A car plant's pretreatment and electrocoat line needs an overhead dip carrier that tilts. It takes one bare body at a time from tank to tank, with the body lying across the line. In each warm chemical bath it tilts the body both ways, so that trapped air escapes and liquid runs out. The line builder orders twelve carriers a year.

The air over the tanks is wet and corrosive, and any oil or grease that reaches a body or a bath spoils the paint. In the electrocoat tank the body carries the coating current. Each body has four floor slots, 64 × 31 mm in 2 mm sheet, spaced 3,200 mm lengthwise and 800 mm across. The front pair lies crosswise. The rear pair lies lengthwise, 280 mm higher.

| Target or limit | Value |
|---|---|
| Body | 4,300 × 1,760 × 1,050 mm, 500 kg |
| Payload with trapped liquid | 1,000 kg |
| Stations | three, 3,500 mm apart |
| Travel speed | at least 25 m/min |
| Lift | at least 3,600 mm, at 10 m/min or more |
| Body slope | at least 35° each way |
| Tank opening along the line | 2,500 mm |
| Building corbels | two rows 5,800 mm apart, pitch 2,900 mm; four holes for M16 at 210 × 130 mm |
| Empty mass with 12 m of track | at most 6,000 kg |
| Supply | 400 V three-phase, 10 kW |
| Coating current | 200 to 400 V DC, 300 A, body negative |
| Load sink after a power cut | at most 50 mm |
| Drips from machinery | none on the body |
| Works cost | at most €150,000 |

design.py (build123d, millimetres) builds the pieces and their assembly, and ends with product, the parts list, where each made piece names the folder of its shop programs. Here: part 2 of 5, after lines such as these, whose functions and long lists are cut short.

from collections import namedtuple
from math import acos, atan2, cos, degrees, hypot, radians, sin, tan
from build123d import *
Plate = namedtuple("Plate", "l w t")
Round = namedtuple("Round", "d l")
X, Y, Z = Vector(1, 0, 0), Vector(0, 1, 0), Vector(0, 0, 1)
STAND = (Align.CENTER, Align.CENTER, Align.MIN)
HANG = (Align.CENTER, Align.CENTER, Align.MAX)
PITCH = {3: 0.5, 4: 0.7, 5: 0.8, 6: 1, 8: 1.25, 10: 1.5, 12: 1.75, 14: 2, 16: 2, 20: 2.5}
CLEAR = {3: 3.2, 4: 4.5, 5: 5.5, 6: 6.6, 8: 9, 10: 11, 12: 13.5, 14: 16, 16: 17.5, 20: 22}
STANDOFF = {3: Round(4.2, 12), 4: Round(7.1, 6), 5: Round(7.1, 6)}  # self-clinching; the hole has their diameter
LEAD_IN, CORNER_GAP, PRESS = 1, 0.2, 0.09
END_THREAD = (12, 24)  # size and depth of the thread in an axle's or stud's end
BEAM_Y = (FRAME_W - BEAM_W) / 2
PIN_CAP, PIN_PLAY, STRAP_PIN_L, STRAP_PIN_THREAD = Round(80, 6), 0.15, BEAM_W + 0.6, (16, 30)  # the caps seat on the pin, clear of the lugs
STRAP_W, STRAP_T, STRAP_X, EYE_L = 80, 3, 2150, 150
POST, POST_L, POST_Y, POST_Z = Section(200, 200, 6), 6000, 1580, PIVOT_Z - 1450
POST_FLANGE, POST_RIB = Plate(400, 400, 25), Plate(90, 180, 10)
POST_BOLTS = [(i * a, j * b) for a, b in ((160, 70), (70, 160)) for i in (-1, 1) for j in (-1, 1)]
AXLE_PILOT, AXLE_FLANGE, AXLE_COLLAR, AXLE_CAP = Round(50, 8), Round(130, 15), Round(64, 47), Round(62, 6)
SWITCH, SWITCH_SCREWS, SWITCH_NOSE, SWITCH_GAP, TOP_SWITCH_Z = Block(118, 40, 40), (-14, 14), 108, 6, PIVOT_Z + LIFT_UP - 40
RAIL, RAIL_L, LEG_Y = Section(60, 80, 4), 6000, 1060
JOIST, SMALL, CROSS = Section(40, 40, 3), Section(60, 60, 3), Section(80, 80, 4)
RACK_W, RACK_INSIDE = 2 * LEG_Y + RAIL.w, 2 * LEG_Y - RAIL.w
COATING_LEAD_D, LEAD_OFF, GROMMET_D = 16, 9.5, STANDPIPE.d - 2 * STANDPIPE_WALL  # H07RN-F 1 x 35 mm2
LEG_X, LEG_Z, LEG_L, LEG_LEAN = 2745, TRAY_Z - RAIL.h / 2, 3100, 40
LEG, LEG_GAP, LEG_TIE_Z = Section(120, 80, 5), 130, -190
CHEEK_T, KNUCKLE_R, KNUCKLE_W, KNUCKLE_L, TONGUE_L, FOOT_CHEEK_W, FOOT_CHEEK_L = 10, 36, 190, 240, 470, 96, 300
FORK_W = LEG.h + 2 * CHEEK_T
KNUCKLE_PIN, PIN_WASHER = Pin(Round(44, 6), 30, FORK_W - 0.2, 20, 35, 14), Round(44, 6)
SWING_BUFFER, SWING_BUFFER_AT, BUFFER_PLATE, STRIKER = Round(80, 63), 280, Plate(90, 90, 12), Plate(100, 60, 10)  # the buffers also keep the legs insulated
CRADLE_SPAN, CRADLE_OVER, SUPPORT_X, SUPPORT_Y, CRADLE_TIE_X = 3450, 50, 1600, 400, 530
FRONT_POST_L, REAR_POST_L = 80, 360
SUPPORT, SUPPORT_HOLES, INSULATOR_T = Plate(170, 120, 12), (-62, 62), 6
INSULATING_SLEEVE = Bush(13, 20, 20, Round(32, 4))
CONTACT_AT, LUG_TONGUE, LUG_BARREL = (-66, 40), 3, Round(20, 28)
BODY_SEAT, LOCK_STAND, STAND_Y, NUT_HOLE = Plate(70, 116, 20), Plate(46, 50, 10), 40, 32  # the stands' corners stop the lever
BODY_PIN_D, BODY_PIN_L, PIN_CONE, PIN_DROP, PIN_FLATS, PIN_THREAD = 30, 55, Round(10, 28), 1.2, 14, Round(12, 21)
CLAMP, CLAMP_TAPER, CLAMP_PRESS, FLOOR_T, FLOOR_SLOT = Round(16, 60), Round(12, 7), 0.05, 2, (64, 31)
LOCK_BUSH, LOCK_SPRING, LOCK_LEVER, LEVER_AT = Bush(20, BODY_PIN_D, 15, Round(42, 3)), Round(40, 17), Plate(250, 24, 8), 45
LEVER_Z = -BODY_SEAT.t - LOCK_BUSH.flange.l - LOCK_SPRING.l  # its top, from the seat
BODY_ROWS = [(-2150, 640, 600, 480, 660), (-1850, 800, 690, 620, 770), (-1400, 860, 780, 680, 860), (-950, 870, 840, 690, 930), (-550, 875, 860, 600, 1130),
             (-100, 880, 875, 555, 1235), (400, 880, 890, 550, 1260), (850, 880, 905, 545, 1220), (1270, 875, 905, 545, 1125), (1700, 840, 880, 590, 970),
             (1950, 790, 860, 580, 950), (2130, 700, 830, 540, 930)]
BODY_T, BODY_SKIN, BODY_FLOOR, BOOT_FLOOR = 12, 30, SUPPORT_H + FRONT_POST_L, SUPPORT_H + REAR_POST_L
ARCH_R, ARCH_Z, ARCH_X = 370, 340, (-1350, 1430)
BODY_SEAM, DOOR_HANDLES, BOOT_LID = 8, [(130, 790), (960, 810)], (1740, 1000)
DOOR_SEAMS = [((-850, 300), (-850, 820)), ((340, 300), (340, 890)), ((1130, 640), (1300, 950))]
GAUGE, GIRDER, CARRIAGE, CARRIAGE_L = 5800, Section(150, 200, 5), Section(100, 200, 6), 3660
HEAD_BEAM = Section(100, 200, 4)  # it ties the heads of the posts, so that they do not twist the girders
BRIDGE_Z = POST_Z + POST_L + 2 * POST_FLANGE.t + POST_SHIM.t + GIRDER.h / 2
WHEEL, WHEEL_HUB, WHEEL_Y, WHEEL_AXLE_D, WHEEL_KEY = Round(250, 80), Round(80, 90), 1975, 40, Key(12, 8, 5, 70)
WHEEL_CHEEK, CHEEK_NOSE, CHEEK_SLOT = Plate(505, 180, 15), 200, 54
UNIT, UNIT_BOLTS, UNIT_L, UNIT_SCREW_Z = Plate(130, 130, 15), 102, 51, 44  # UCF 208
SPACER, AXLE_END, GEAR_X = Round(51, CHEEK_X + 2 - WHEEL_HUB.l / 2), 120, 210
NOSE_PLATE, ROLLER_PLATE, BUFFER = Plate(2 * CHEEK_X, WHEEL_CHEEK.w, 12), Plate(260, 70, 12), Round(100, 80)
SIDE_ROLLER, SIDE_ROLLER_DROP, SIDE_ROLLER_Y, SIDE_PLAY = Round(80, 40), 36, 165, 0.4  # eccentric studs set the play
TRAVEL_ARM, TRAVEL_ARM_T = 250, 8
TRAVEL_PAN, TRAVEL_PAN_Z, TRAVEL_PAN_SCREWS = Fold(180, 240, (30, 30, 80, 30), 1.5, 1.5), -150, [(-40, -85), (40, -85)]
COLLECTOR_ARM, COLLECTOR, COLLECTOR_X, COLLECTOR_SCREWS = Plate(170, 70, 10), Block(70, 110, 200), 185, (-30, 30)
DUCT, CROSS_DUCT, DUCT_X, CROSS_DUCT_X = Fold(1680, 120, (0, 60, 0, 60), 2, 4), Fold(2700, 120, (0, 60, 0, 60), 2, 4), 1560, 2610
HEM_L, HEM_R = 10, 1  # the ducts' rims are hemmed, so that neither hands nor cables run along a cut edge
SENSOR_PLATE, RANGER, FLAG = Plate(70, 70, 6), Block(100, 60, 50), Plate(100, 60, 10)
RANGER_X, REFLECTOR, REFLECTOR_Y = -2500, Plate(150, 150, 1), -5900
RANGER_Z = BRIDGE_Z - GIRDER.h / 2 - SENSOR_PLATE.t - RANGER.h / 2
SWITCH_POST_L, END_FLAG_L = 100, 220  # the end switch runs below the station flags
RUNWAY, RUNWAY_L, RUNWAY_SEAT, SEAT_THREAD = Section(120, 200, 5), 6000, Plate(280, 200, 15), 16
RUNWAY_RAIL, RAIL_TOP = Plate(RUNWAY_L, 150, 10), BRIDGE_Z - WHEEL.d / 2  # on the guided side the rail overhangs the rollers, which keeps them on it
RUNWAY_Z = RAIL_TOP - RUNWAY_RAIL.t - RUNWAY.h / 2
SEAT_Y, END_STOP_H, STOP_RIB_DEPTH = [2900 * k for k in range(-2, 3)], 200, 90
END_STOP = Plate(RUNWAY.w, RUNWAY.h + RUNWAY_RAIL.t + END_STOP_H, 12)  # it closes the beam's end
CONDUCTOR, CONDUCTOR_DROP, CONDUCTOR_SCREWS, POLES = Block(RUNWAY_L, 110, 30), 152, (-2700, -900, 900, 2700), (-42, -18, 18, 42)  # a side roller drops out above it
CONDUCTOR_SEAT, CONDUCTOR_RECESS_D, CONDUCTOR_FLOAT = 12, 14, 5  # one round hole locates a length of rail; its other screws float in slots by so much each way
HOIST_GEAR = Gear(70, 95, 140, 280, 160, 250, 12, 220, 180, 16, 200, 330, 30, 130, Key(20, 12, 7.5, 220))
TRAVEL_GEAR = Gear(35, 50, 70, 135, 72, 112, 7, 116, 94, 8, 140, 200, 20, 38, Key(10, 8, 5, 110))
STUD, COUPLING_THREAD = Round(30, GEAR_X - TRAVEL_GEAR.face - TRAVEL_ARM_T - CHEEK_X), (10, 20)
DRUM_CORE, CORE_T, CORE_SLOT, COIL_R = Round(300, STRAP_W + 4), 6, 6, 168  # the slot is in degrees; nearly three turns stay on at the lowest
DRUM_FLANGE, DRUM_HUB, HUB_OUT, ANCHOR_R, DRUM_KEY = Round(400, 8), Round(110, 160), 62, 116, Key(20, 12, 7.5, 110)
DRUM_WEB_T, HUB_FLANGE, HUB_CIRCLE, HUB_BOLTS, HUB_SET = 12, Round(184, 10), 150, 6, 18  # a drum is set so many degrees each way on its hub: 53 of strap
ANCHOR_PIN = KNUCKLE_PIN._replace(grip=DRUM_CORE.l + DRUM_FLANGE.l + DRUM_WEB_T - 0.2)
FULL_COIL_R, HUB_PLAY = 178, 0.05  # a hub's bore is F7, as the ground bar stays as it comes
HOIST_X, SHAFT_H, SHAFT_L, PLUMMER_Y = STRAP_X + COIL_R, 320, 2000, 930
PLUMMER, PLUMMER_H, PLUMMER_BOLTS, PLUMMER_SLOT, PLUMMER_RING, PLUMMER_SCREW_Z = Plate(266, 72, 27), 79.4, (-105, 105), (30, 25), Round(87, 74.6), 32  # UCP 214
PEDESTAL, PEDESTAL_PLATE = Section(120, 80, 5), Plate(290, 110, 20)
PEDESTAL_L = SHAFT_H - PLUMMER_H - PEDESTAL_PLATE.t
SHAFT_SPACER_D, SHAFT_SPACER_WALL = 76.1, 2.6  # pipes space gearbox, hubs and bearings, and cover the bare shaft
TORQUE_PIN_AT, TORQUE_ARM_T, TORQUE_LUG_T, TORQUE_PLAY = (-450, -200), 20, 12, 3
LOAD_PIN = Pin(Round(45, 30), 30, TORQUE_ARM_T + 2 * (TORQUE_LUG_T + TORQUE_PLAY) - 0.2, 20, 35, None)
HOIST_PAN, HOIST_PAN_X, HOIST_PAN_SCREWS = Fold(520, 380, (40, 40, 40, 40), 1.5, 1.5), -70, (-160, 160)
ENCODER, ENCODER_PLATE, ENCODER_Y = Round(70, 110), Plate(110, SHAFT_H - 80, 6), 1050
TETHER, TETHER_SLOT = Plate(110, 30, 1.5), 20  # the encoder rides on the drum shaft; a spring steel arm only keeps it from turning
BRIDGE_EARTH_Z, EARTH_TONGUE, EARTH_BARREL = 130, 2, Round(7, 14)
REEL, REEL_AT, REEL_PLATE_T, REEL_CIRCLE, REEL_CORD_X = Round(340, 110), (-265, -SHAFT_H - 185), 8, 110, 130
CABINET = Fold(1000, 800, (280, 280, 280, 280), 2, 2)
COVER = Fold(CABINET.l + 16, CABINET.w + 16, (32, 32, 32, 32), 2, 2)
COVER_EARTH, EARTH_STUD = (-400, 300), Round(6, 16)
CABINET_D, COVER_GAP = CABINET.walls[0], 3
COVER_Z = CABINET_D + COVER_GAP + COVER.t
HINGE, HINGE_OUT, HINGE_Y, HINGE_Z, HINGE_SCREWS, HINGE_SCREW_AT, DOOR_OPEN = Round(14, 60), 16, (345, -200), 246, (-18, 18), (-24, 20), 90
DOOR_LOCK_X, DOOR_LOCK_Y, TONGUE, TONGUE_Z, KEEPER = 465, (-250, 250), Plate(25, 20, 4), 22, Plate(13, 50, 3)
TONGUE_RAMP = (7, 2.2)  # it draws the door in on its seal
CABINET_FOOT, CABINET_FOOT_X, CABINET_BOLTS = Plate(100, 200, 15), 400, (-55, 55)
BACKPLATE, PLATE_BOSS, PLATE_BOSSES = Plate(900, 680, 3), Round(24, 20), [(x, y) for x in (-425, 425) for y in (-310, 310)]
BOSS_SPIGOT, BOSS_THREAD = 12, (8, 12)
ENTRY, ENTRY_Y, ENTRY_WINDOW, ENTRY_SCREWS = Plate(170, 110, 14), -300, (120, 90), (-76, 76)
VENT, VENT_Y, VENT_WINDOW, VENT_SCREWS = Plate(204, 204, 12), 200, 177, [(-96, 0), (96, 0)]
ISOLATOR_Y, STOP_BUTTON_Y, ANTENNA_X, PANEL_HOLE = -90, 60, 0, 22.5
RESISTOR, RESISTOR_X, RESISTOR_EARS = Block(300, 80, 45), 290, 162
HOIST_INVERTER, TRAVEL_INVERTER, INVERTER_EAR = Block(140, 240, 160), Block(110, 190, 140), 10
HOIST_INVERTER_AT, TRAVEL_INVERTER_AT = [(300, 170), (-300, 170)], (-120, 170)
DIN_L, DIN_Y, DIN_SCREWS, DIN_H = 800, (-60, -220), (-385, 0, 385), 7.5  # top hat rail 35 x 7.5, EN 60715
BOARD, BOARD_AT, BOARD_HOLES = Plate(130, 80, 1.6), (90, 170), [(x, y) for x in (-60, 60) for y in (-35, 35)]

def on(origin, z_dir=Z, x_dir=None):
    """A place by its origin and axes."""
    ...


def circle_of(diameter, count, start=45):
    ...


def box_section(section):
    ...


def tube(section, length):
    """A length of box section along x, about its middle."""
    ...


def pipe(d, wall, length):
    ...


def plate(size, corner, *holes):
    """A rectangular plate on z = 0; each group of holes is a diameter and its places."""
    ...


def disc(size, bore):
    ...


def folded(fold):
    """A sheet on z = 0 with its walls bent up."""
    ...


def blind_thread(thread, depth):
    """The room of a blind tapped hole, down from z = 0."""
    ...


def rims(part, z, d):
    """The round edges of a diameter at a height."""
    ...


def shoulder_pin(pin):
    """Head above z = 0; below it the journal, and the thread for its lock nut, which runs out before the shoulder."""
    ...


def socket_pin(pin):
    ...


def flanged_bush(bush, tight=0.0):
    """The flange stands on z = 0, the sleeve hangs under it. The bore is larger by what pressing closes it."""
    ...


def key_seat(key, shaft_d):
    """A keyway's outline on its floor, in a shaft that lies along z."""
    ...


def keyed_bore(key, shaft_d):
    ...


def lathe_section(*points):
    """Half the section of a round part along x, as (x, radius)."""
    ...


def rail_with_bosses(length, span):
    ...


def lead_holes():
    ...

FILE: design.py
def make_leg():
    """Open at both ends, so that it drains. One leg carries the coating leads, by grommets in these holes; they flush the others."""
    with BuildPart() as part:
        extrude(box_section(LEG), LEG_L / 2 - LEG_GAP, both=True)
        with Locations(*lead_holes()):
            Hole(GROMMET_D / 2, LEG.wall + 1)
    return part.part


def make_striker():
    return plate(STRIKER, 5)


def make_leg_tie():
    return tube(SMALL, 2 * LEG_Y - FORK_W)


def make_knuckle_cheek():
    toe = (KNUCKLE_R * cos(radians(30)), KNUCKLE_R * sin(radians(30)))
    side = [toe, (KNUCKLE_W / 2, -KNUCKLE_W / 2), (KNUCKLE_W / 2, -KNUCKLE_L), (LEG.w / 2, -KNUCKLE_L - 20), (LEG.w / 2, -TONGUE_L)]
    with BuildPart() as part:
        with BuildSketch():
            with BuildLine():
                Polyline(*side, *[(-x, y) for x, y in reversed(side)])
                ThreePointArc((-toe[0], toe[1]), (0, KNUCKLE_R), toe)
            make_face()
            Circle(KNUCKLE_PIN.d / 2, mode=Mode.SUBTRACT)
        extrude(amount=CHEEK_T, dir=Z)
    return part.part


def make_foot_cheek():
    with BuildPart() as part:
        with BuildSketch():
            Circle(FOOT_CHEEK_W / 2)
            Rectangle(FOOT_CHEEK_W, FOOT_CHEEK_L, align=(Align.CENTER, Align.MIN))
            Circle(KNUCKLE_PIN.d / 2, mode=Mode.SUBTRACT)
        extrude(amount=CHEEK_T)
    return part.part


def make_cradle_rail():
    return rail_with_bosses(CRADLE_SPAN + 2 * CRADLE_OVER, CRADLE_SPAN)


def make_cradle_beam():
    return tube(CROSS, RACK_INSIDE)


def make_cradle_tie():
    return tube(SMALL, RACK_INSIDE)


def make_front_support():
    """As wide as the cradle beam, so that it stands on the beam's webs; the grooves along the beam's corners are welded flush."""
    return tube(CROSS, FRONT_POST_L)


def make_rear_support():
    return tube(CROSS, REAR_POST_L)


def make_support_cap():
    return plate(SUPPORT, 10, (12, [(x, 0) for x in SUPPORT_HOLES]))


def make_insulator():
    return plate(Plate(SUPPORT.l + 20, SUPPORT.w + 20, INSULATOR_T), 15, (INSULATING_SLEEVE.d, [(x, 0) for x in SUPPORT_HOLES]))


def make_insulating_sleeve():
    return flanged_bush(INSULATING_SLEEVE, tight=-0.2)


def make_contact_plate():
    return plate(SUPPORT, 10, (INSULATING_SLEEVE.d, [(x, 0) for x in SUPPORT_HOLES]), (NUT_HOLE, [(0, 0)]), (8, [CONTACT_AT]))


def make_lock_stand():
    with BuildPart() as part:
        Box(*LOCK_STAND, align=STAND)
    return part.part


def pin_stations():
    """Down a body pin from its seat: the shoulder that lands on the bush when the lock is open, the end of the flats, and the tip."""
    flats_end = LEVER_Z - LOCK_LEVER.t + 2 * PITCH[PIN_THREAD.d]  # the thread runs out inside the lever
    return LOCK_BUSH.l - LOCK_BUSH.flange.l - BODY_SEAT.t + PIN_DROP, flats_end, flats_end - PIN_THREAD.l


def turned_body_pin():
    (shoulder, flats_end, tip), neck, journal, core = pin_stations(), BODY_PIN_D / 2 - PIN_PLAY, (LOCK_BUSH.bore - PIN_PLAY) / 2, PIN_THREAD.d / 2
    with BuildPart() as part:
        with BuildSketch(Plane.XZ):
            Polygon((0, tip), (core, tip), (core, flats_end), (journal, flats_end), (journal, shoulder), (neck, shoulder), (neck, BODY_PIN_L - PIN_CONE.l),
                    (PIN_CONE.d / 2, BODY_PIN_L), (0, BODY_PIN_L), align=None)
        revolve(axis=Axis.Z)
        chamfer(rims(part, tip, PIN_THREAD.d), 0.75 * PITCH[PIN_THREAD.d])
        chamfer(rims(part, flats_end, 2 * journal) + rims(part, shoulder, 2 * neck), LEAD_IN / 2)
    return part.part


def clamp_axis():
    return on(Z * (FLOOR_T + CLAMP.d / 2), X, Y)


def make_body_pin():
    with BuildPart() as part:
        add(turned_body_pin())
        with Locations(*[(0, side * (PIN_FLATS + BODY_PIN_D) / 2, LEVER_Z) for side in (-1, 1)]):
            Box(BODY_PIN_D, BODY_PIN_D, LOCK_LEVER.t, align=HANG, mode=Mode.SUBTRACT)
        with Locations(clamp_axis()):
            Hole(CLAMP.d / 2)
    return part.part


def make_clamp_seat():
    return plate(BODY_SEAT, 10, (BODY_PIN_D, [(0, 0)]))


def make_clamp_bar():
    """Its tapered ends lead it up on the floor."""
    with BuildPart() as part:
        Cylinder((CLAMP.d + CLAMP_PRESS) / 2, CLAMP.l - 2 * CLAMP_TAPER.l)
        with Locations(*[on(Z * end * (CLAMP.l / 2 - CLAMP_TAPER.l), Z * end) for end in (-1, 1)]):
            Cone((CLAMP.d + CLAMP_PRESS) / 2, CLAMP_TAPER.d / 2, CLAMP_TAPER.l, align=STAND)
    return part.part


def make_lock_bush():
    return flanged_bush(LOCK_BUSH, tight=PRESS)


def make_lock_spring():
    return disc(LOCK_SPRING, LOCK_BUSH.bore + 0.4)


def make_lock_lever():
    """Turned over, it suits the rear pins, whose slots lie the other way."""
    with BuildPart() as part:
        with BuildSketch():
            Circle(LOCK_SPRING.d / 2 + 1)
            SlotCenterPoint((LOCK_LEVER.l / 2, 0), (0, 0), LOCK_LEVER.w)
        extrude(amount=LOCK_LEVER.t)
        with BuildSketch():
            Circle(LOCK_BUSH.bore / 2 + 0.1)
            Rectangle(LOCK_SPRING.d, PIN_FLATS + 0.2, rotation=LEVER_AT, mode=Mode.INTERSECT)
        extrude(amount=LOCK_LEVER.t, mode=Mode.SUBTRACT)
    return part.part


def make_cable_lug(thread, tongue, barrel):
    with BuildPart() as part:
        with BuildSketch():
            SlotCenterPoint((1.5 * thread, 0), (0, 0), 2 * thread)
            Circle(CLEAR[thread] / 2, mode=Mode.SUBTRACT)
        extrude(amount=tongue)
        with Locations(on((2.75 * thread, 0, barrel.d / 2 + 0.5), X)):
            Cylinder(barrel.d / 2, barrel.l, align=STAND)
    return part.part


def body_hull(inset):
    """The car body as a solid, less an inset all round; under the floor the inset is thinner."""
    floor = min(inset, BODY_T)
    with BuildPart() as part:
        for k, (x, half, belt, roof, top) in enumerate(BODY_ROWS):
            x += inset * ((k == 0) - (k == len(BODY_ROWS) - 1))
            side = [(half - 70 - inset, 100), (half - inset, belt * 0.62), (half - 35 - inset, belt - inset / 2), (roof - inset / 2, top - 40 - inset), (roof / 2, top - 8 - inset)]
            with BuildSketch(Plane.YZ.offset(x)):
                with BuildLine():
                    points = [*side, (0, top - inset), *[(-y, z) for y, z in reversed(side)]]
                    add(Edge.make_spline([Vector(p) for p in points], parameters=[0, 3, 5.5, 8, 10, 12, 14, 16, 18.5, 21, 24]))
                    Line(points[-1], points[0])
                make_face()
        loft()
        with BuildSketch(Plane.XZ):
            Polygon((-2200, 0), (2200, 0), (2200, BOOT_FLOOR + floor), (1400 - inset, BOOT_FLOOR + floor), (950 - inset, BODY_FLOOR + floor), (-2200, BODY_FLOOR + floor), align=None)
        extrude(amount=1000, both=True, mode=Mode.SUBTRACT)
        with Locations(*[on((x, side * (600 - inset), ARCH_Z), Y * side) for x in ARCH_X for side in (-1, 1)]):
            Cylinder(ARCH_R + inset, 400, align=STAND, mode=Mode.SUBTRACT)
    return part.part


def make_car_body():
    """The work: a bare saloon body with its doors and lids on."""
    with BuildPart() as part:
        add(body_hull(0))
        add(body_hull(BODY_SKIN), mode=Mode.SUBTRACT)
        with BuildSketch(Plane.XZ) as windows:
            Polygon((-800, 885), (290, 910), (290, 1150), (-100, 1130), (-480, 1040), align=None)
            Polygon((390, 912), (1000, 935), (1290, 1000), (850, 1115), (390, 1150), align=None)
            fillet(windows.vertices(), 20)
        extrude(amount=1000, both=True, mode=Mode.SUBTRACT)
        with BuildSketch(Plane.XY.offset(890)):
            for front, back in ((-930, -260), (-160, 330), (440, 1190), (1320, 1680)):  # windscreen, two roof lights, rear window
                with Locations(((front + back) / 2, 0)):
                    RectangleRounded(back - front, 960, 50)
        extrude(amount=500, mode=Mode.SUBTRACT)
        with Locations(*[(2100, side * 620, 760) for side in (-1, 1)], *[(-2120, side * 520, 560) for side in (-1, 1)]):  # lamp openings
            Box(330, 380, 110, mode=Mode.SUBTRACT)
        with Locations(on((1800, -850, 800), Y)):  # filler
            Hole(50, 100)
        for side in (-1, 1):
            with BuildSketch(Plane.XZ.offset(side * 640)):  # door seams and handles
                for start, end in DOOR_SEAMS:
                    with Locations((Vector(start) + Vector(end)) / 2):
                        Rectangle((Vector(end) - Vector(start)).length, BODY_SEAM, rotation=degrees(atan2(end[1] - start[1], end[0] - start[0])))
                with Locations(*DOOR_HANDLES):
                    SlotOverall(140, 35)
            extrude(amount=side * 300, mode=Mode.SUBTRACT)
        with BuildSketch(Plane.XY.offset(830)):  # boot lid
            with Locations((BOOT_LID[0], 0)):
                Rectangle(500, BOOT_LID[1], align=(Align.MIN, Align.CENTER))
            with Locations((BOOT_LID[0] + BODY_SEAM, 0)):
                Rectangle(500, BOOT_LID[1] - 2 * BODY_SEAM, align=(Align.MIN, Align.CENTER), mode=Mode.SUBTRACT)
        extrude(amount=300, mode=Mode.SUBTRACT)
        # Round the lock slots the floor is single sheet; the front slots locate the body lengthwise, the rear ones across
        for x, z, turn in ((-SUPPORT_X, BODY_FLOOR, 90), (SUPPORT_X, BOOT_FLOOR, 0)):
            with Locations(*[(x, side * SUPPORT_Y, z + FLOOR_T) for side in (-1, 1)]):
                Cylinder(FLOOR_SLOT[0], BODY_T, align=STAND, mode=Mode.SUBTRACT)
            with BuildSketch(Plane.XY.offset(z)):
                with Locations(*[(x, side * SUPPORT_Y) for side in (-1, 1)]):
                    SlotOverall(*FLOOR_SLOT, rotation=turn)
            extrude(amount=BODY_T, both=True, mode=Mode.SUBTRACT)
    return part.part


# ---- Bridge and runway


def make_girder():
    return tube(GIRDER, GAUGE - CARRIAGE.w)


def make_end_carriage():
    return tube(CARRIAGE, CARRIAGE_L)


def make_head_beam():
    return tube(HEAD_BEAM, 2 * POST_Y - GIRDER.w)


def make_hoist_bearer():
    with BuildPart() as part:
        extrude(box_section(GIRDER), POST_Y - GIRDER.w / 2, both=True)
        with Locations(*[(x, 0, GIRDER.h / 2) for x in HOIST_PAN_SCREWS]):
            Hole(5 / 2, GIRDER.wall + 1)
    return part.part


def make_post_seat():
    return plate(POST_FLANGE, 20, (20, POST_BOLTS))


def make_wheel_cheek():
    """The axle, at the origin, comes up the slot."""
    with BuildPart() as part:
        with BuildSketch():
            with Locations((CHEEK_NOSE - WHEEL_CHEEK.l / 2, 0)):
                Rectangle(WHEEL_CHEEK.l, WHEEL_CHEEK.w)
            SlotCenterPoint((0, -WHEEL_CHEEK.w / 2), (0, 0), CHEEK_SLOT, mode=Mode.SUBTRACT)
            with GridLocations(UNIT_BOLTS, UNIT_BOLTS, 2, 2):
                Circle(14 / 2, mode=Mode.SUBTRACT)
        extrude(amount=WHEEL_CHEEK.t)
    return part.part


def make_nose_plate():
    return plate(NOSE_PLATE, 3, (12, [(0, 0)]))


def side_roller_x():
    return (RUNWAY.w + SIDE_ROLLER.d) / 2 + SIDE_PLAY


def make_roller_plate():
    """Carries the side rollers, and lands on the rail if an axle breaks."""
    return plate(ROLLER_PLATE, 10, (16.5, [(-side_roller_x(), 0), (side_roller_x(), 0)]))


def buffer_stud():
    return Round(12, NOSE_PLATE.t + 4)


def make_buffer(size):
    with BuildPart() as part:
        Cone(size.d / 2, size.d / 2 - 8, size.l, align=STAND)
        fillet(rims(part, size.l, size.d - 16), 10)
        Cylinder(buffer_stud().d / 2, buffer_stud().l, align=HANG)
    return part.part


def make_wheel():
    with BuildPart() as part:
        Cylinder(WHEEL.d / 2 - 15, WHEEL.l)
        with Locations(on(Z * 12), on(Z * -12, -Z)):
            Cylinder(WHEEL.d / 2 - 30, WHEEL.l, align=STAND, mode=Mode.SUBTRACT)
        Cylinder(WHEEL_HUB.d / 2, WHEEL_HUB.l)
        extrude(keyed_bore(WHEEL_KEY, WHEEL_AXLE_D), WHEEL_HUB.l, both=True, mode=Mode.SUBTRACT)
    return part.part


def make_tyre():
    with BuildPart() as part:
        Cylinder(WHEEL.d / 2, WHEEL.l)
        chamfer(part.edges().filter_by(GeomType.CIRCLE), 3)
        Hole(WHEEL.d / 2 - 15)
    return part.part


def make_idler_axle():
    with BuildPart() as part:
        Cylinder(WHEEL_AXLE_D / 2 - 0.01, 2 * AXLE_END)
        chamfer(part.edges().filter_by(GeomType.CIRCLE), LEAD_IN)
        extrude(key_seat(WHEEL_KEY, WHEEL_AXLE_D), WHEEL_KEY.h, mode=Mode.SUBTRACT)
    return part.part


def make_drive_axle():
    gear = TRAVEL_GEAR
    shoulder, end = GEAR_X - sleeve_half(gear), GEAR_X + sleeve_half(gear) - 2
    with BuildPart() as part:
        with Locations(Z * -AXLE_END):
            Cylinder(WHEEL_AXLE_D / 2 - 0.01, AXLE_END + shoulder, align=STAND)
        Cylinder(gear.bore / 2 - 0.01, end, align=STAND)
        chamfer(rims(part, -AXLE_END, WHEEL_AXLE_D) + rims(part, end, gear.bore), LEAD_IN)
        chamfer(rims(part, shoulder, WHEEL_AXLE_D), LEAD_IN / 2)
        extrude(key_seat(WHEEL_KEY, WHEEL_AXLE_D), WHEEL_KEY.h, mode=Mode.SUBTRACT)
        extrude(Pos(Z * GEAR_X) * key_seat(gear.key, gear.bore), gear.key.h, mode=Mode.SUBTRACT)
        with Locations(Z * end):
            add(blind_thread(*END_THREAD), mode=Mode.SUBTRACT)
    return part.part


def make_wheel_spacer():
    return pipe(SPACER.d, 5, SPACER.l)


def make_axle_washer():
    return disc(Round(TRAVEL_GEAR.sleeve - 2, AXLE_CAP.l), CLEAR[12])


def make_key(key, shaft_d):
    with BuildPart() as part:
        extrude(key_seat(key, shaft_d), key.h)
    return part.part


def make_flange_bearing():
    with BuildPart() as part:
        add(plate(UNIT, 14, (CLEAR[14], circle_of(UNIT_BOLTS * 2**0.5, 4))))
        Cone(52, 46, 36, align=STAND)
        Hole(27)
        with Locations(Z * 21):
            Cylinder(35.03, 21.1, mode=Mode.SUBTRACT)
    return part.part


def make_flange_bearing_ring():
    with BuildPart() as part:
        with Locations(Z * 2):
            Cylinder(26.5, UNIT_L - 2, align=STAND)
        with Locations(Z * 21):
            Cylinder(35, 21)
        Hole(WHEEL_AXLE_D / 2)
        with Locations(on((26.5, 0, UNIT_SCREW_Z), X)):
            Hole(8 / 2, 8)
    return part.part


def make_roller_stud():
    with BuildPart() as part:
        Cylinder(16 / 2, ROLLER_PLATE.t + 24, align=STAND)
        Cylinder(16, SIDE_ROLLER_DROP - 0.1, align=HANG)
        Cylinder(12.5, SIDE_ROLLER_DROP + SIDE_ROLLER.l + 0.1, align=HANG)
        with Locations(Z * -(SIDE_ROLLER_DROP + SIDE_ROLLER.l + 0.1)):
            Cylinder(16, 4, align=HANG)
    return part.part


def make_side_roller():
    with BuildPart() as part:
        with Locations(Z * -SIDE_ROLLER_DROP):
            Cylinder(SIDE_ROLLER.d / 2, SIDE_ROLLER.l, align=HANG)
        chamfer(part.edges().filter_by(GeomType.CIRCLE), 2)
        Hole(12.53)
    return part.part


def make_torque_stud():
    with BuildPart() as part:
        Cylinder(STUD.d / 2, STUD.l, align=STAND)
        with Locations(Z * STUD.l):
            add(blind_thread(*END_THREAD), mode=Mode.SUBTRACT)
    return part.part


def make_travel_arm():
    """Holds the travel gearbox against turning, and carries its oil pan."""
    gear = TRAVEL_GEAR
    with BuildPart() as part:
        with BuildSketch() as outline:
            Polygon((-TRAVEL_ARM - 22, -22), (-60, -100), (65, -100), (65, 65), (-50, 65), (-TRAVEL_ARM - 22, 22), align=None)
            fillet(outline.vertices(), 15)
        extrude(amount=TRAVEL_ARM_T)
        Hole(gear.sleeve / 2 + 5)
        for d, places in ((CLEAR[gear.screw], circle_of(gear.circle, 4)), (CLEAR[12], [(-TRAVEL_ARM, 0)]), (6, TRAVEL_PAN_SCREWS)):
            with Locations(*places):
                Hole(d / 2)
    return part.part


def make_travel_pan():
    with BuildPart() as part:
        add(folded(TRAVEL_PAN))
        with Locations(*[on((-TRAVEL_PAN.l / 2, y, z - TRAVEL_PAN_Z), X) for y, z in TRAVEL_PAN_SCREWS]):
            Hole(CLEAR[6] / 2, 5)
    return part.part


def collector_z():
    return RAIL_TOP - CONDUCTOR_DROP - BRIDGE_Z


def make_collector_arm():
    """x runs outward from the middle of the end carriage, y upward."""
    root, tip, half, low = CARRIAGE.w / 2, COLLECTOR_X + COLLECTOR_ARM.w / 2, COLLECTOR_ARM.l / 2, collector_z() - 55
    with BuildPart() as part:
        with BuildSketch():
            Polygon((root, -half), (tip - COLLECTOR_ARM.w, -half - 30), (tip - COLLECTOR_ARM.w, low), (tip, low), (tip, -30), (root + 30, half), (root, half), align=None)
            with Locations(*[(COLLECTOR_X, collector_z() + a) for a in COLLECTOR_SCREWS]):
                Circle(CLEAR[8] / 2, mode=Mode.SUBTRACT)
        extrude(amount=COLLECTOR_ARM.t)
    return part.part


def make_collector():
    """Four sprung arms, whose shoes run in the conductor rail's grooves; the plug is on top."""
    reach = COLLECTOR_X - RUNWAY.w / 2 - CONDUCTOR.h / 2
    with BuildPart() as part:
        Box(COLLECTOR.l, COLLECTOR.w, 50, align=STAND)
        with Locations(*[(0, y, 30) for y in POLES]):
            Box(12, 12, COLLECTOR.h - 75, align=STAND)
        with Locations(*[(0, y, COLLECTOR.h - 45) for y in POLES]):
            Box(reach - 10, 6, 16, align=(Align.MAX, Align.CENTER, Align.CENTER))
        with Locations(*[(-reach, y, COLLECTOR.h - 45) for y in POLES]):
            Box(28, 6, 90, align=(Align.MIN, Align.CENTER, Align.CENTER))
        with Locations(on((0, COLLECTOR.w / 2, 28), Y)):
            Cylinder(15, 25, align=STAND)
        with Locations(*[(0, y) for y in COLLECTOR_SCREWS]):
            Hole(8 / 2, 20)
    return part.part


def hemmed_channel(fold):
    """A channel along x whose two rims are turned inward."""
    bead = HEM_R + fold.t
    y, z = fold.w / 2 - bead, fold.walls[1] - bead
    with BuildPart() as part:
        add(folded(fold._replace(walls=(0, z, 0, z))))
        with BuildSketch(Plane.YZ):
            with Locations((y, z)):
                Circle(bead)
                Circle(HEM_R, mode=Mode.SUBTRACT)
                Rectangle(2 * bead, bead, align=(Align.CENTER, Align.MIN), mode=Mode.INTERSECT)
            with Locations((y - HEM_R, z)):
                Rectangle(fold.t, HEM_L, align=Align.MAX)
            mirror(about=Plane.YZ)
        extrude(amount=fold.l / 2, both=True)
    return part.part


def make_duct():
    return hemmed_channel(DUCT)


def make_cross_duct():
    return hemmed_channel(CROSS_DUCT)


def make_duct_bracket():
    return tube(JOIST, (GAUGE - CARRIAGE.w - GIRDER.w) / 2 - HOIST_X)


def make_sensor_plate():
    return plate(SENSOR_PLATE, 3, (5, [(0, y) for y in SWITCH_SCREWS]))


def make_reflector_plate():
    """Reaches from the runway beam's side to the laser ranger's line, which is at the origin."""
    root, top, half = -(GAUGE - RUNWAY.w) / 2 - RANGER_X, RUNWAY_Z + RUNWAY.h / 2 - 30 - RANGER_Z, REFLECTOR.l / 2 + 5
    with BuildPart() as part:
        with BuildSketch():
            Polygon((root, top - 120), (half, -half), (half, half), (-half, half), (root + 100, top), (root, top), align=None)
        extrude(amount=SENSOR_PLATE.t)
    return part.part


def make_reflector():
    return plate(REFLECTOR, 3)


def make_runway_beam():
    with BuildPart() as part:
        extrude(box_section(RUNWAY), RUNWAY_L / 2, both=True)
        with Locations(*[on((x, -RUNWAY.w / 2, RAIL_TOP - CONDUCTOR_DROP - RUNWAY_Z), Y) for x in CONDUCTOR_SCREWS]):
            Hole(6 / 2, RUNWAY.wall + 1)
    return part.part


def make_runway_rail():
    with BuildPart() as part:
        Box(*RUNWAY_RAIL)
    return part.part


def make_runway_seat():
    """Tapped: its bolts come up through the building's corbel and end in the plate, as the collectors pass close above."""
    return plate(RUNWAY_SEAT, 10, (SEAT_THREAD, [(x, y) for x in (-105, 105) for y in (-65, 65)]))


def make_end_stop():
    return plate(END_STOP, 3)


def make_stop_rib():
    """Behind the end stop; deepest at the rail's top, which is y = 0."""
    foot = END_STOP_H - END_STOP.w
    with BuildPart() as part:
        with BuildSketch():
            Polygon((0, foot), (END_STOP.t, foot), (STOP_RIB_DEPTH, 0), (END_STOP.t, END_STOP_H), (0, END_STOP_H), align=None)
        extrude(amount=END_STOP.t)
    return part.part


def make_station_flag():
    return plate(FLAG, 3)


def make_end_flag():
    return tube(JOIST, END_FLAG_L)


def make_switch_post():
    return tube(SMALL, SWITCH_POST_L)


def make_conductor_rail():
    with BuildPart() as part:
        Box(*CONDUCTOR, align=STAND)
        with Locations(*[(0, y, CONDUCTOR.h / 2) for y in POLES]):
            Box(CONDUCTOR.l, 9, CONDUCTOR.h, align=STAND, mode=Mode.SUBTRACT)
        with Locations((CONDUCTOR_SCREWS[1], 0, CONDUCTOR.h)):
            CounterBoreHole(CLEAR[6] / 2, CONDUCTOR_RECESS_D / 2, CONDUCTOR.h - CONDUCTOR_SEAT)
        for width, floor in ((CLEAR[6], 0), (CONDUCTOR_RECESS_D, CONDUCTOR_SEAT)):
            with BuildSketch(Plane.XY.offset(floor)):
                with Locations(*[(x, 0) for x in CONDUCTOR_SCREWS if x != CONDUCTOR_SCREWS[1]]):
                    SlotCenterToCenter(2 * CONDUCTOR_FLOAT, width)
            extrude(amount=CONDUCTOR.h - floor, mode=Mode.SUBTRACT)
    return part.part


# ---- Gearmotors (hollow output along z, motor along -x, terminal box toward +y)


def sleeve_half(gear):
    return gear.face * 15 / 14


def motor_stations(gear):
    """Along x: the motor's flange, its rear shield, the back of the brake, and the end of the cowl."""
    shield = -gear.reach - gear.motor_l
    return -gear.reach, shield, shield - 0.3 * gear.motor_d, shield - 0.75 * gear.motor_d


def motor_socket(gear):
    return Vector(-gear.reach - 0.25 * gear.motor_l, 0.85 * gear.motor_d, 0)


def make_gear_case(gear):
    with BuildPart() as part:
        for inset, mode in ((0, Mode.ADD), (gear.wall, Mode.SUBTRACT)):
            with BuildSketch():
                with Locations(((gear.back - gear.reach) / 2, (gear.back - gear.below) / 2)):
                    RectangleRounded(gear.back + gear.reach - 2 * inset, gear.back + gear.below - 2 * inset, gear.back / 3 - inset)
            extrude(amount=gear.face - gear.wall - inset, both=True, mode=mode)
        with Locations(on(Z * gear.face), on(Z * -gear.face, -Z, X)):
            Cylinder(gear.boss / 2, 2.5 * gear.screw, align=HANG)
            with Locations(*circle_of(gear.circle, 4)):
                Hole(gear.screw / 2, 2 * gear.screw)
        Hole(gear.sleeve / 2 + 0.03)
        with Locations(on(X * -gear.reach, X)):
            Hole(gear.shaft / 2 + 1, gear.wall + 1)
    return part.part


def bevel_cone(gear):
    """Outer and inner radius of the bevel wheel's face, and the pinion's radius at each."""
    outer = gear.back - gear.wall - 5
    return outer, 0.75 * outer, 0.8 * gear.shaft, 0.6 * gear.shaft


def make_gear_output(gear):
    outer, inner, large, small = bevel_cone(gear)
    half, inside, neck, web = sleeve_half(gear), gear.face - 2.5 * gear.screw - 0.1, gear.sleeve / 2, large + 1 + 0.2 * outer
    with BuildPart() as part:
        with BuildSketch(Plane.XZ):
            Polygon((0, -half), (neck, -half), (neck, -inside), (neck + 5, -inside), (neck + 5, small + 1), (inner, small + 1), (outer, large + 1), (outer, web),
                    (neck + 5, web), (neck + 5, inside), (neck, inside), (neck, half), (0, half), align=None)
        revolve(axis=Axis.Z)
        extrude(keyed_bore(gear.key, gear.bore), half, both=True, mode=Mode.SUBTRACT)
    return part.part


def make_stator(gear):
    flange, shield, _, _ = motor_stations(gear)
    r, seat, core, end = gear.motor_d / 2, gear.shaft / 2 + 0.03, 0.28 * gear.motor_d + 0.4, gear.motor_l / 4
    socket = motor_socket(gear)
    with BuildPart() as part:
        revolve(lathe_section((flange, seat), (flange, gear.face - 4), (flange - 14, gear.face - 4), (flange - 14, r - 10), (shield + 30, r - 10), (shield + 30, r), (shield, r),
                              (shield, seat), (shield + 18, seat), (shield + 18, r - 18), (shield + end, r - 18), (shield + end, core), (flange - end, core), (flange - end, r - 18),
                              (flange - 18, r - 18), (flange - 18, seat)), Axis.X)
        with BuildSketch(Plane.YZ.offset(shield + 30)):
            with PolarLocations(r - 4, 24):
                Rectangle(16, 3)
        extrude(amount=gear.motor_l - 60)
        with Locations((socket.X - 20, r - 14, 0)):
            Box(0.4 * gear.motor_l, socket.Y - r + 36, 0.6 * gear.motor_d, align=(Align.MAX, Align.MIN, Align.CENTER))
        with Locations(on(socket, X)):
            Cylinder(15, 20, align=HANG)
    return part.part


def make_rotor(gear):
    """Pinion, shaft, cage, brake disc and fan."""
    flange, shield, brake, cowl = motor_stations(gear)
    outer, inner, large, small = bevel_cone(gear)
    shaft, core, end, disc_r = gear.shaft / 2, 0.28 * gear.motor_d, gear.motor_l / 4, 0.3 * gear.motor_d
    with BuildPart() as part:
        revolve(lathe_section((-inner, 0), (-inner, small), (-outer, large), (-outer, shaft), (flange - 18.1, shaft), (flange - 18.1, shaft + 4), (flange - end, shaft + 4), (flange - end, core),
                              (shield + end, core), (shield + end, shaft + 4), (shield + 18.1, shaft + 4), (shield + 18.1, shaft), (shield - 0.3, shaft), (shield - 0.3, disc_r),
                              (shield - 10, disc_r), (shield - 10, shaft), (brake - 4, shaft), (brake - 4, shaft + 8), (brake - 22, shaft + 8), (brake - 22, 6), (cowl + 12, 6), (cowl + 12, 0)), Axis.X)
        with BuildSketch(Plane.YZ.offset(brake - 22)):
            with PolarLocations(shaft + 6, 7):
                Rectangle(0.43 * gear.motor_d - shaft - 6, 2.5, align=(Align.MIN, Align.CENTER))
        extrude(amount=18)
    return part.part


def make_brake(gear):
    _, shield, brake, _ = motor_stations(gear)
    r, room, bore = 0.4 * gear.motor_d, 0.3 * gear.motor_d + 2, gear.shaft / 2 + 3
    with BuildPart() as part:
        revolve(lathe_section((shield, room), (shield, r), (brake, r), (brake, bore), (shield - 10.3, bore), (shield - 10.3, room)), Axis.X)
    return part.part


def make_cowl(gear):
    _, shield, _, cowl = motor_stations(gear)
    r = gear.motor_d / 2
    with BuildPart() as part:
        revolve(lathe_section((shield + 25, r), (shield + 25, r + 1.5), (cowl + 14, r + 1.5), (cowl - 1.5, r - 14), (cowl - 1.5, 9), (cowl, 9), (cowl, r - 14.6), (cowl + 14.6, r)), Axis.X)
        with BuildSketch(Plane.YZ.offset(cowl)):
            with PolarLocations(0.62 * r, 18):
                SlotOverall(0.3 * r, 7)
        extrude(amount=-1.5, mode=Mode.SUBTRACT)
    return part.part


def make_motor_encoder():
    cowl = motor_stations(HOIST_GEAR)[3]
    with BuildPart() as part:
        revolve(lathe_section((cowl - 16, 0), (cowl - 16, 8), (cowl, 8), (cowl, 29), (cowl + 45, 29), (cowl + 45, 6.05), (cowl + 10, 6.05), (cowl + 10, 0)), Axis.X)
    return part.part


# ---- Hoists


def make_drum_shaft():
    """Ground bar of 70 h6, oiled and left bare for its seats; its top end is tapped for the encoder."""
    d = HOIST_GEAR.bore
    with BuildPart() as part:
        Cylinder(d / 2, SHAFT_L)
        chamfer(part.edges().filter_by(GeomType.CIRCLE), LEAD_IN / 2)
        for key, z in ((HOIST_GEAR.key, 0), (DRUM_KEY, -BEAM_Y), (DRUM_KEY, BEAM_Y)):
            extrude(Pos(Z * z) * key_seat(key, d), key.h, mode=Mode.SUBTRACT)
        with Locations(Z * SHAFT_L / 2):
            add(blind_thread(*COUPLING_THREAD), mode=Mode.SUBTRACT)
    return part.part


def gear_spacer():
    return Round(SHAFT_SPACER_D, BEAM_Y - (DRUM_HUB.l - HUB_OUT) - sleeve_half(HOIST_GEAR))


def bearing_spacer():
    return Round(SHAFT_SPACER_D, PLUMMER_Y + PLUMMER_SCREW_Z + 12 - PLUMMER_RING.l - BEAM_Y - HUB_OUT)


def make_shaft_spacer(size):
    return pipe(size.d, SHAFT_SPACER_WALL, size.l)


def hub_screw_z():
    return DRUM_HUB.l - HUB_OUT - 16

def make_drum_hub():
    top = DRUM_HUB.l - HUB_OUT
    with BuildPart() as part:
        with Locations(Z * -HUB_OUT):
            Cylinder(DRUM_HUB.d / 2 - 0.2, DRUM_HUB.l, align=STAND)
        Hole((HOIST_GEAR.bore + HUB_PLAY) / 2)
        chamfer(part.edges().filter_by(GeomType.CIRCLE), LEAD_IN)
        extrude(keyed_bore(DRUM_KEY, HOIST_GEAR.bore), top, both=True, mode=Mode.SUBTRACT)
        with Locations(on((0, DRUM_HUB.d / 2, hub_screw_z()), Y)):
            Hole(10 / 2, DRUM_HUB.d / 2)
    return part.part


def hub_bolts():
    return circle_of(HUB_CIRCLE, HUB_BOLTS, 30)


def make_hub_flange():
    """Its slots let each strap be levelled by itself; the bolts then clamp the drum, with twice the greatest torque."""
    with BuildPart() as part:
        with BuildSketch():
            Circle(HUB_FLANGE.d / 2)
            Circle(DRUM_HUB.d / 2, mode=Mode.SUBTRACT)
            for x, y in hub_bolts():
                SlotArc(Edge.make_circle(HUB_CIRCLE / 2, start_angle=-HUB_SET, end_angle=HUB_SET), CLEAR[12], rotation=degrees(atan2(y, x)), mode=Mode.SUBTRACT)
        extrude(amount=HUB_FLANGE.l)
    return part.part


def drum_side(thickness, d, places):
    with BuildPart() as part:
        with BuildSketch():
            Circle(DRUM_FLANGE.d / 2)
            Circle(DRUM_HUB.d / 2, mode=Mode.SUBTRACT)
            with Locations((ANCHOR_R, 0)):
                Circle(ANCHOR_PIN.d / 2, mode=Mode.SUBTRACT)
            with Locations(*places):
                Circle(d / 2, mode=Mode.SUBTRACT)
        extrude(amount=thickness)
    return part.part


def make_drum_flange():
    return drum_side(DRUM_FLANGE.l, 54, circle_of(200, 6, 0)[1:])


def make_drum_web():
    return drum_side(DRUM_WEB_T, 12, hub_bolts())


def make_anchor_pin():
    return socket_pin(ANCHOR_PIN)


def make_drum_core():
    """Rolled from plate; the strap's inner end passes its open seam, at +x."""
    with BuildPart() as part:
        with BuildSketch(Plane.XZ.rotated((0, 0, CORE_SLOT / 2))):
            with Locations((DRUM_CORE.d / 2, 0)):
                Rectangle(CORE_T, DRUM_CORE.l, align=(Align.MAX, Align.CENTER))
        revolve(axis=Axis.Z, revolution_arc=360 - CORE_SLOT)
    return part.part


def make_strap_coil():
    """The turns of strap that lie on the drum, and the sewn eye round the anchor pin."""
    # The coil grows and shrinks by ten either way as it winds; all four keep one size
    with BuildPart() as part:
        with BuildSketch():
            Circle(COIL_R)
            Circle(DRUM_CORE.d / 2, mode=Mode.SUBTRACT)
            with Locations((ANCHOR_R, 0)):
                Circle(ANCHOR_PIN.d / 2 + STRAP_T + 1)
                Rectangle(COIL_R - ANCHOR_R - 5, 2 * STRAP_T, align=(Align.MIN, Align.CENTER))
                Circle(ANCHOR_PIN.d / 2 + 0.2, mode=Mode.SUBTRACT)
        extrude(amount=STRAP_W / 2, both=True)
    return part.part


def make_plummer_block():
    """The shaft lies along z, the foot toward -y."""
    with BuildPart() as part:
        Cylinder(77, 46)
        with BuildSketch():
            Polygon((-82, -PLUMMER_H), (82, -PLUMMER_H), (76, 10), (-76, 10), align=None)
        extrude(amount=20, both=True)
        with Locations(on(Y * -PLUMMER_H, Y, X)):
            add(plate(PLUMMER, 10))
        with BuildSketch(Plane.XZ.offset(PLUMMER_H)):
            with Locations(*[(x, 0) for x in PLUMMER_BOLTS]):
                SlotOverall(*PLUMMER_SLOT)
        extrude(amount=-PLUMMER.t, mode=Mode.SUBTRACT)
        Hole(PLUMMER_RING.d / 2 + 0.5)
        Cylinder(55.03, 29.1, mode=Mode.SUBTRACT)
    return part.part


def make_plummer_ring():
    """Inner ring with its balls; a set screw in its long end locks it to the shaft."""
    with BuildPart() as part:
        with Locations(Z * (PLUMMER_SCREW_Z + 12)):
            Cylinder(PLUMMER_RING.d / 2, PLUMMER_RING.l, align=HANG)
        Cylinder(55, 29)
        Hole(HOIST_GEAR.bore / 2)
        with Locations(on((0, PLUMMER_RING.d / 2, PLUMMER_SCREW_Z), Y)):
            Hole(12 / 2, 12)
    return part.part


def make_pedestal():
    return tube(PEDESTAL, PEDESTAL_L)


def make_pedestal_plate():
    return plate(PEDESTAL_PLATE, 10, (20, [(x, 0) for x in PLUMMER_BOLTS]))


def make_torque_arm():
    gear = HOIST_GEAR
    length, hub, eye = hypot(*TORQUE_PIN_AT), gear.boss / 2 + 8, 40
    way, spread = atan2(TORQUE_PIN_AT[1], TORQUE_PIN_AT[0]), acos((hub - eye) / length)
    sides = [Vector(cos(way + turn), sin(way + turn)) for turn in (-spread, spread)]
    with BuildPart() as part:
        with BuildSketch():
            Polygon(sides[0] * hub, Vector(TORQUE_PIN_AT) + sides[0] * eye, Vector(TORQUE_PIN_AT) + sides[1] * eye, sides[1] * hub, align=None)
            Circle(hub)
            Circle(gear.sleeve / 2 + 15, mode=Mode.SUBTRACT)
            with Locations(TORQUE_PIN_AT):
                Circle(eye)
                Circle(LOAD_PIN.d / 2, mode=Mode.SUBTRACT)
            with Locations(*circle_of(gear.circle, 4)):
                Circle(CLEAR[gear.screw] / 2, mode=Mode.SUBTRACT)
        extrude(amount=TORQUE_ARM_T)
    return part.part


def make_torque_lug():
    """Reaches from the bearer's side under the oil pan to the load pin; the origin is on the drum shaft."""
    (x, y), root, top, low = TORQUE_PIN_AT, -GIRDER.w / 2, -SHAFT_H - 15, -SHAFT_H - GIRDER.h + 15
    with BuildPart() as part:
        with BuildSketch():
            Polygon((root, low), (root, top), (x + 95, top), (x + 45, top + 50), (x + 45, y), (x - 45, y), (x - 45, top - 40), (x + 120, low), align=None)
            with Locations(TORQUE_PIN_AT):
                Circle(45)
                Circle(LOAD_PIN.d / 2, mode=Mode.SUBTRACT)
        extrude(amount=TORQUE_LUG_T)
    return part.part


def make_load_pin():
    with BuildPart() as part:
        add(shoulder_pin(LOAD_PIN))
        with Locations(*[(0, side * (36 + LOAD_PIN.head.d) / 2, 10) for side in (-1, 1)]):  # spanner flats
            Box(LOAD_PIN.head.d, LOAD_PIN.head.d, LOAD_PIN.head.l, align=STAND, mode=Mode.SUBTRACT)
    return part.part


def make_hoist_pan():
    with BuildPart() as part:
        add(folded(HOIST_PAN))
        with Locations(*[(-HOIST_PAN_X, y) for y in HOIST_PAN_SCREWS]):
            Hole(CLEAR[5] / 2)
    return part.part


def make_encoder_plate():
    return plate(ENCODER_PLATE, 3, (6, [(0, z - ENCODER_PLATE.w / 2) for z in (SHAFT_H - TETHER.l, BRIDGE_EARTH_Z)]))


def make_drum_encoder():
    """Its face and its slotted torque arm lie on z = 0."""
    with BuildPart() as part:
        Cylinder(ENCODER.d / 2, ENCODER.l, align=STAND)
        Cylinder(8, ENCODER.l + 16, align=STAND)
        with BuildSketch():
            SlotCenterPoint((0, -TETHER.l / 2), (0, TETHER_SLOT / 2), TETHER.w)
            with Locations((0, -TETHER.l)):
                SlotOverall(TETHER_SLOT, CLEAR[6], rotation=90, mode=Mode.SUBTRACT)
        extrude(amount=TETHER.t)
        with Locations(Z * 30):
            Cylinder(5.03, 40, align=HANG, mode=Mode.SUBTRACT)
            Cylinder(20, 4.2, mode=Mode.SUBTRACT)
    return part.part


def make_encoder_shaft():
    """Code disc, and the solid stub that carries the encoder and ends in an M10 stud."""
    gap = ENCODER_Y + ENCODER_PLATE.t - SHAFT_L / 2
    with BuildPart() as part:
        with Locations(Z * 30):
            Cylinder(19, 4)
            Cylinder(10 / 2, 30 + gap + 15, align=HANG)
        with Locations(Z * -gap):
            Cylinder(13, gap - 1, align=STAND)
    return part.part


def make_reel_plate():
    (x, y), root = REEL_AT, -GIRDER.w / 2
    with BuildPart() as part:
        with BuildSketch():
            Polygon((root, -SHAFT_H - GIRDER.h + 15), (root, -SHAFT_H - 15), (x - 70, y + 70), (x - 70, y - 70), (x + 70, y - 70), align=None)
            with Locations(REEL_AT):
                Circle(20, mode=Mode.SUBTRACT)
                with Locations(*circle_of(REEL_CIRCLE, 4)):
                    Circle(CLEAR[8] / 2, mode=Mode.SUBTRACT)
        extrude(amount=REEL_PLATE_T)
    return part.part


def make_cable_reel():
    """A spring reel in a closed case: the feed enters its hub, over slip rings, and the cord leaves downward."""
    with BuildPart() as part:
        Cylinder(REEL.d / 2, REEL.l)
        fillet(part.edges().filter_by(GeomType.CIRCLE), 15)
        Cylinder(70, REEL.l + 20)
        Cylinder(15, REEL.l / 2 + 40, align=STAND)
        with Locations(on((REEL_CORD_X, 0, 0), -Y)):
            Cylinder(22, REEL.d / 2, align=STAND)
        with Locations(*[(x, y, REEL.l / 2 + 10) for x, y in circle_of(REEL_CIRCLE, 4)]):
            Hole(8 / 2, 18)
    return part.part


# ---- Control cabinet (x to the right, y up, z toward the cover)


def wall(side, y, z=CABINET_D / 2):
    """A place on the outside of a side wall, its x toward the cover."""
    return on((side * CABINET.l / 2, y, z), X * side, Z)


def roof(side, x, z=CABINET_D / 2):
    """A place on the outside of the top or bottom wall."""
    return on((x, side * CABINET.w / 2, z), Y * side, X)


def hinges():
    """The door's hinges: x runs across the shut door, y toward its face."""
    return [on((-CABINET.l / 2 - HINGE_OUT, y, HINGE_Z), -Y, X) for y in HINGE_Y]


def hinge_leaves():
    """Where the fixed and the moving leaf lie on their sheets, from the hinge's pin."""
    return HINGE_OUT, HINGE_OUT - (COVER.l - CABINET.l) / 2


def hinge_screws(leaf):
    return [on((hinge_leaves()[leaf], HINGE_SCREW_AT[leaf], z), -X) for z in HINGE_SCREWS]


def hinge_threads(leaf):
    return [hinge * screw for hinge in hinges() for screw in hinge_screws(leaf)]


def door():
    return Pos(0, 0, COVER_Z) * Rot(180, 0, 0)


def cabinet_earth():
    return roof(-1, 0, 200)


def cabinet_threads():
    """The M4 standoffs in the cabinet's walls."""
    return ([wall(side, ENTRY_Y) * Pos(a, 0) for side in (1, -1) for a in ENTRY_SCREWS] + [wall(side, VENT_Y) * Pos(*at) for side in (1, -1) for at in VENT_SCREWS]
            + [roof(1, side * RESISTOR_X + a) for side in (1, -1) for a in (-RESISTOR_EARS, RESISTOR_EARS)])


def make_cabinet():
    through = 2 * CABINET.t + 1
    with BuildPart() as part:
        add(folded(CABINET))
        with Locations(wall(1, ENTRY_Y), wall(-1, ENTRY_Y)):
            Box(*ENTRY_WINDOW, through, mode=Mode.SUBTRACT)
        with Locations(wall(1, VENT_Y), wall(-1, VENT_Y)):
            Box(VENT_WINDOW, VENT_WINDOW, through, mode=Mode.SUBTRACT)
        for d, places in ((STANDOFF[4].d, cabinet_threads() + hinge_threads(0)), (EARTH_STUD.d, [cabinet_earth()]), (BOSS_SPIGOT, PLATE_BOSSES),
                          (PANEL_HOLE, [wall(1, ISOLATOR_Y), wall(1, STOP_BUTTON_Y), roof(1, ANTENNA_X)]),
                          (CLEAR[10], [roof(-1, side * CABINET_FOOT_X, CABINET_D / 2 + a) for side in (-1, 1) for a in CABINET_BOLTS])):
            with Locations(*places):
                Hole(d / 2, through)
    return part.part


def make_cabinet_cover():
    with BuildPart() as part:
        add(folded(COVER))
        with Locations(*[door().inverse() * place for place in hinge_threads(1)]):
            Hole(STANDOFF[4].d / 2, 5)
        with Locations(*[(DOOR_LOCK_X, y) for y in DOOR_LOCK_Y]):
            Hole(PANEL_HOLE / 2)
        with Locations(COVER_EARTH):
            Hole(EARTH_STUD.d / 2)
    return part.part


def make_door_hinge():
    """The fixed half: leaf, two knuckles with the pin, and the bar on which the open door stops."""
    r, face = HINGE.d / 2, hinge_leaves()[0]
    with BuildPart() as part:
        with BuildSketch():
            Circle(r)
            with Locations((-2 * r, 0)):
                Rectangle(face + 2 * r, r + 1, align=(Align.MIN, Align.MAX))
            with Locations((face, 0)):
                Rectangle(3, 10 - HINGE_SCREW_AT[0], align=Align.MAX)
        extrude(amount=HINGE.l / 2, both=True)
        Cylinder(r + 2, HINGE.l / 2, mode=Mode.SUBTRACT)
        Cylinder(3, HINGE.l)
        with Locations(*hinge_screws(0)):
            Hole(CLEAR[4] / 2, 4)
    return part.part


def make_hinge_leaf():
    r, face = HINGE.d / 2, hinge_leaves()[1]
    with BuildPart() as part:
        with BuildSketch():
            Circle(r)
            Rectangle(face, 2 * r, align=Align.MIN)
        extrude(amount=HINGE.l / 4 - 0.2, both=True)
        Hole(3.05)
        with Locations((face, r + 2)):
            Box(3, HINGE_SCREW_AT[1] + 1, HINGE.l, align=(Align.MAX, Align.MIN, Align.CENTER))
        with Locations(*hinge_screws(1)):
            Hole(CLEAR[4] / 2, 4)
    return part.part


def make_door_lock():
    """A quarter-turn lock's housing: its head stands on z = 0, its M22 stem passes the door."""
    with BuildPart() as part:
        Cylinder(15, 5, align=STAND)
        Cylinder(22 / 2, TONGUE_Z - 0.1, align=HANG)
        Hole(7.05)
    return part.part


def make_lock_knob():
    with BuildPart() as part:
        with Locations(Z * 5.1):
            Cylinder(13, 6, align=STAND)
            Box(50, 10, 24, align=STAND)
            Cylinder(7, TONGUE_Z + 5.1, align=HANG)
        Box(8, 8, TONGUE_Z + TONGUE.t - 0.2, align=HANG)
        with Locations(on(Z * -(TONGUE_Z + TONGUE.t), -Z)):
            Hole(5 / 2, 12)
    return part.part


def make_lock_tongue():
    with BuildPart() as part:
        with BuildSketch():
            Circle(TONGUE.w / 2)
            Rectangle(TONGUE.l, TONGUE.w, align=(Align.MIN, Align.CENTER))
            Rectangle(8.1, 8.1, mode=Mode.SUBTRACT)
        extrude(amount=TONGUE.t)
        with BuildSketch(Plane.YZ.offset(TONGUE.w / 2)):
            Polygon((TONGUE.w / 2 - TONGUE_RAMP[0], TONGUE.t), (TONGUE.w / 2, TONGUE.t - TONGUE_RAMP[1]), (TONGUE.w / 2, TONGUE.t), align=None)
            mirror(about=Plane.YZ)
        extrude(amount=TONGUE.l, mode=Mode.SUBTRACT)
    return part.part


def make_lock_keeper():
    return plate(KEEPER, 1)


def make_cover_seal():
    """Foam strip; the cabinet's rim presses a third into its middle."""
    with BuildPart() as part:
        with BuildSketch():
            Rectangle(CABINET.l + 8, CABINET.w + 8)
            Rectangle(CABINET.l - 16, CABINET.w - 16, mode=Mode.SUBTRACT)
        extrude(amount=COVER_GAP + 1.5)
    return part.part


def make_cabinet_foot():
    return plate(CABINET_FOOT, 10, (10, [(0, y) for y in CABINET_BOLTS]))


def make_plate_boss():
    """Its spigot is plug-welded into the cabinet's back."""
    with BuildPart() as part:
        Cylinder(PLATE_BOSS.d / 2, PLATE_BOSS.l, align=STAND)
        Cylinder(BOSS_SPIGOT / 2 - 0.1, CABINET.t, align=HANG)
        chamfer(rims(part, PLATE_BOSS.l, PLATE_BOSS.d) + rims(part, -CABINET.t, BOSS_SPIGOT - 0.2), LEAD_IN / 2)
        with Locations(Z * PLATE_BOSS.l):
            add(blind_thread(*BOSS_THREAD), mode=Mode.SUBTRACT)
    return part.part


def inverter_screws(size, at=(0, 0)):
    return [(at[0], at[1] + side * (size.w / 2 + INVERTER_EAR)) for side in (-1, 1)]


def backplate_threads():
    inverters = [(HOIST_INVERTER, at) for at in HOIST_INVERTER_AT] + [(TRAVEL_INVERTER, TRAVEL_INVERTER_AT)]
    return [hole for size, at in inverters for hole in inverter_screws(size, at)] + [(x, y) for y in DIN_Y for x in DIN_SCREWS]


def board_posts():
    return [(BOARD_AT[0] + x, BOARD_AT[1] + y) for x, y in BOARD_HOLES]


def make_backplate():
    return plate(BACKPLATE, 6, (CLEAR[8], PLATE_BOSSES), (STANDOFF[5].d, backplate_threads()), (STANDOFF[3].d, board_posts()))


def make_inverter(size):
    with BuildPart() as part:
        Box(*size, align=STAND)
        chamfer(part.faces().sort_by(Axis.Z)[-1].edges(), 5)
        with Locations(Z * 6):
            with GridLocations(12, 0, size.l // 12 - 1, 1):  # heat sink
                Box(7, size.w, 40, align=STAND, mode=Mode.SUBTRACT)
        Box(size.l / 2, size.w + 4 * INVERTER_EAR, 3, align=STAND)
        with Locations((0, size.w / 4, size.h)):  # keypad
            Box(60, 70, 6, align=STAND)
        with Locations(*inverter_screws(size)):
            Hole(CLEAR[5] / 2)
    return part.part


def make_din_rail():
    with BuildPart() as part:
        with BuildSketch(Plane.YZ):
            side = [(13.5, 0), (13.5, DIN_H - 1), (17.5, DIN_H - 1), (17.5, DIN_H), (12.5, DIN_H), (12.5, 1)]
            Polygon(*side, *[(-y, z) for y, z in reversed(side)], align=None)
        extrude(amount=DIN_L / 2, both=True)
        with Locations(*[(x, 0) for x in DIN_SCREWS]):
            Hole(CLEAR[5] / 2)
    return part.part
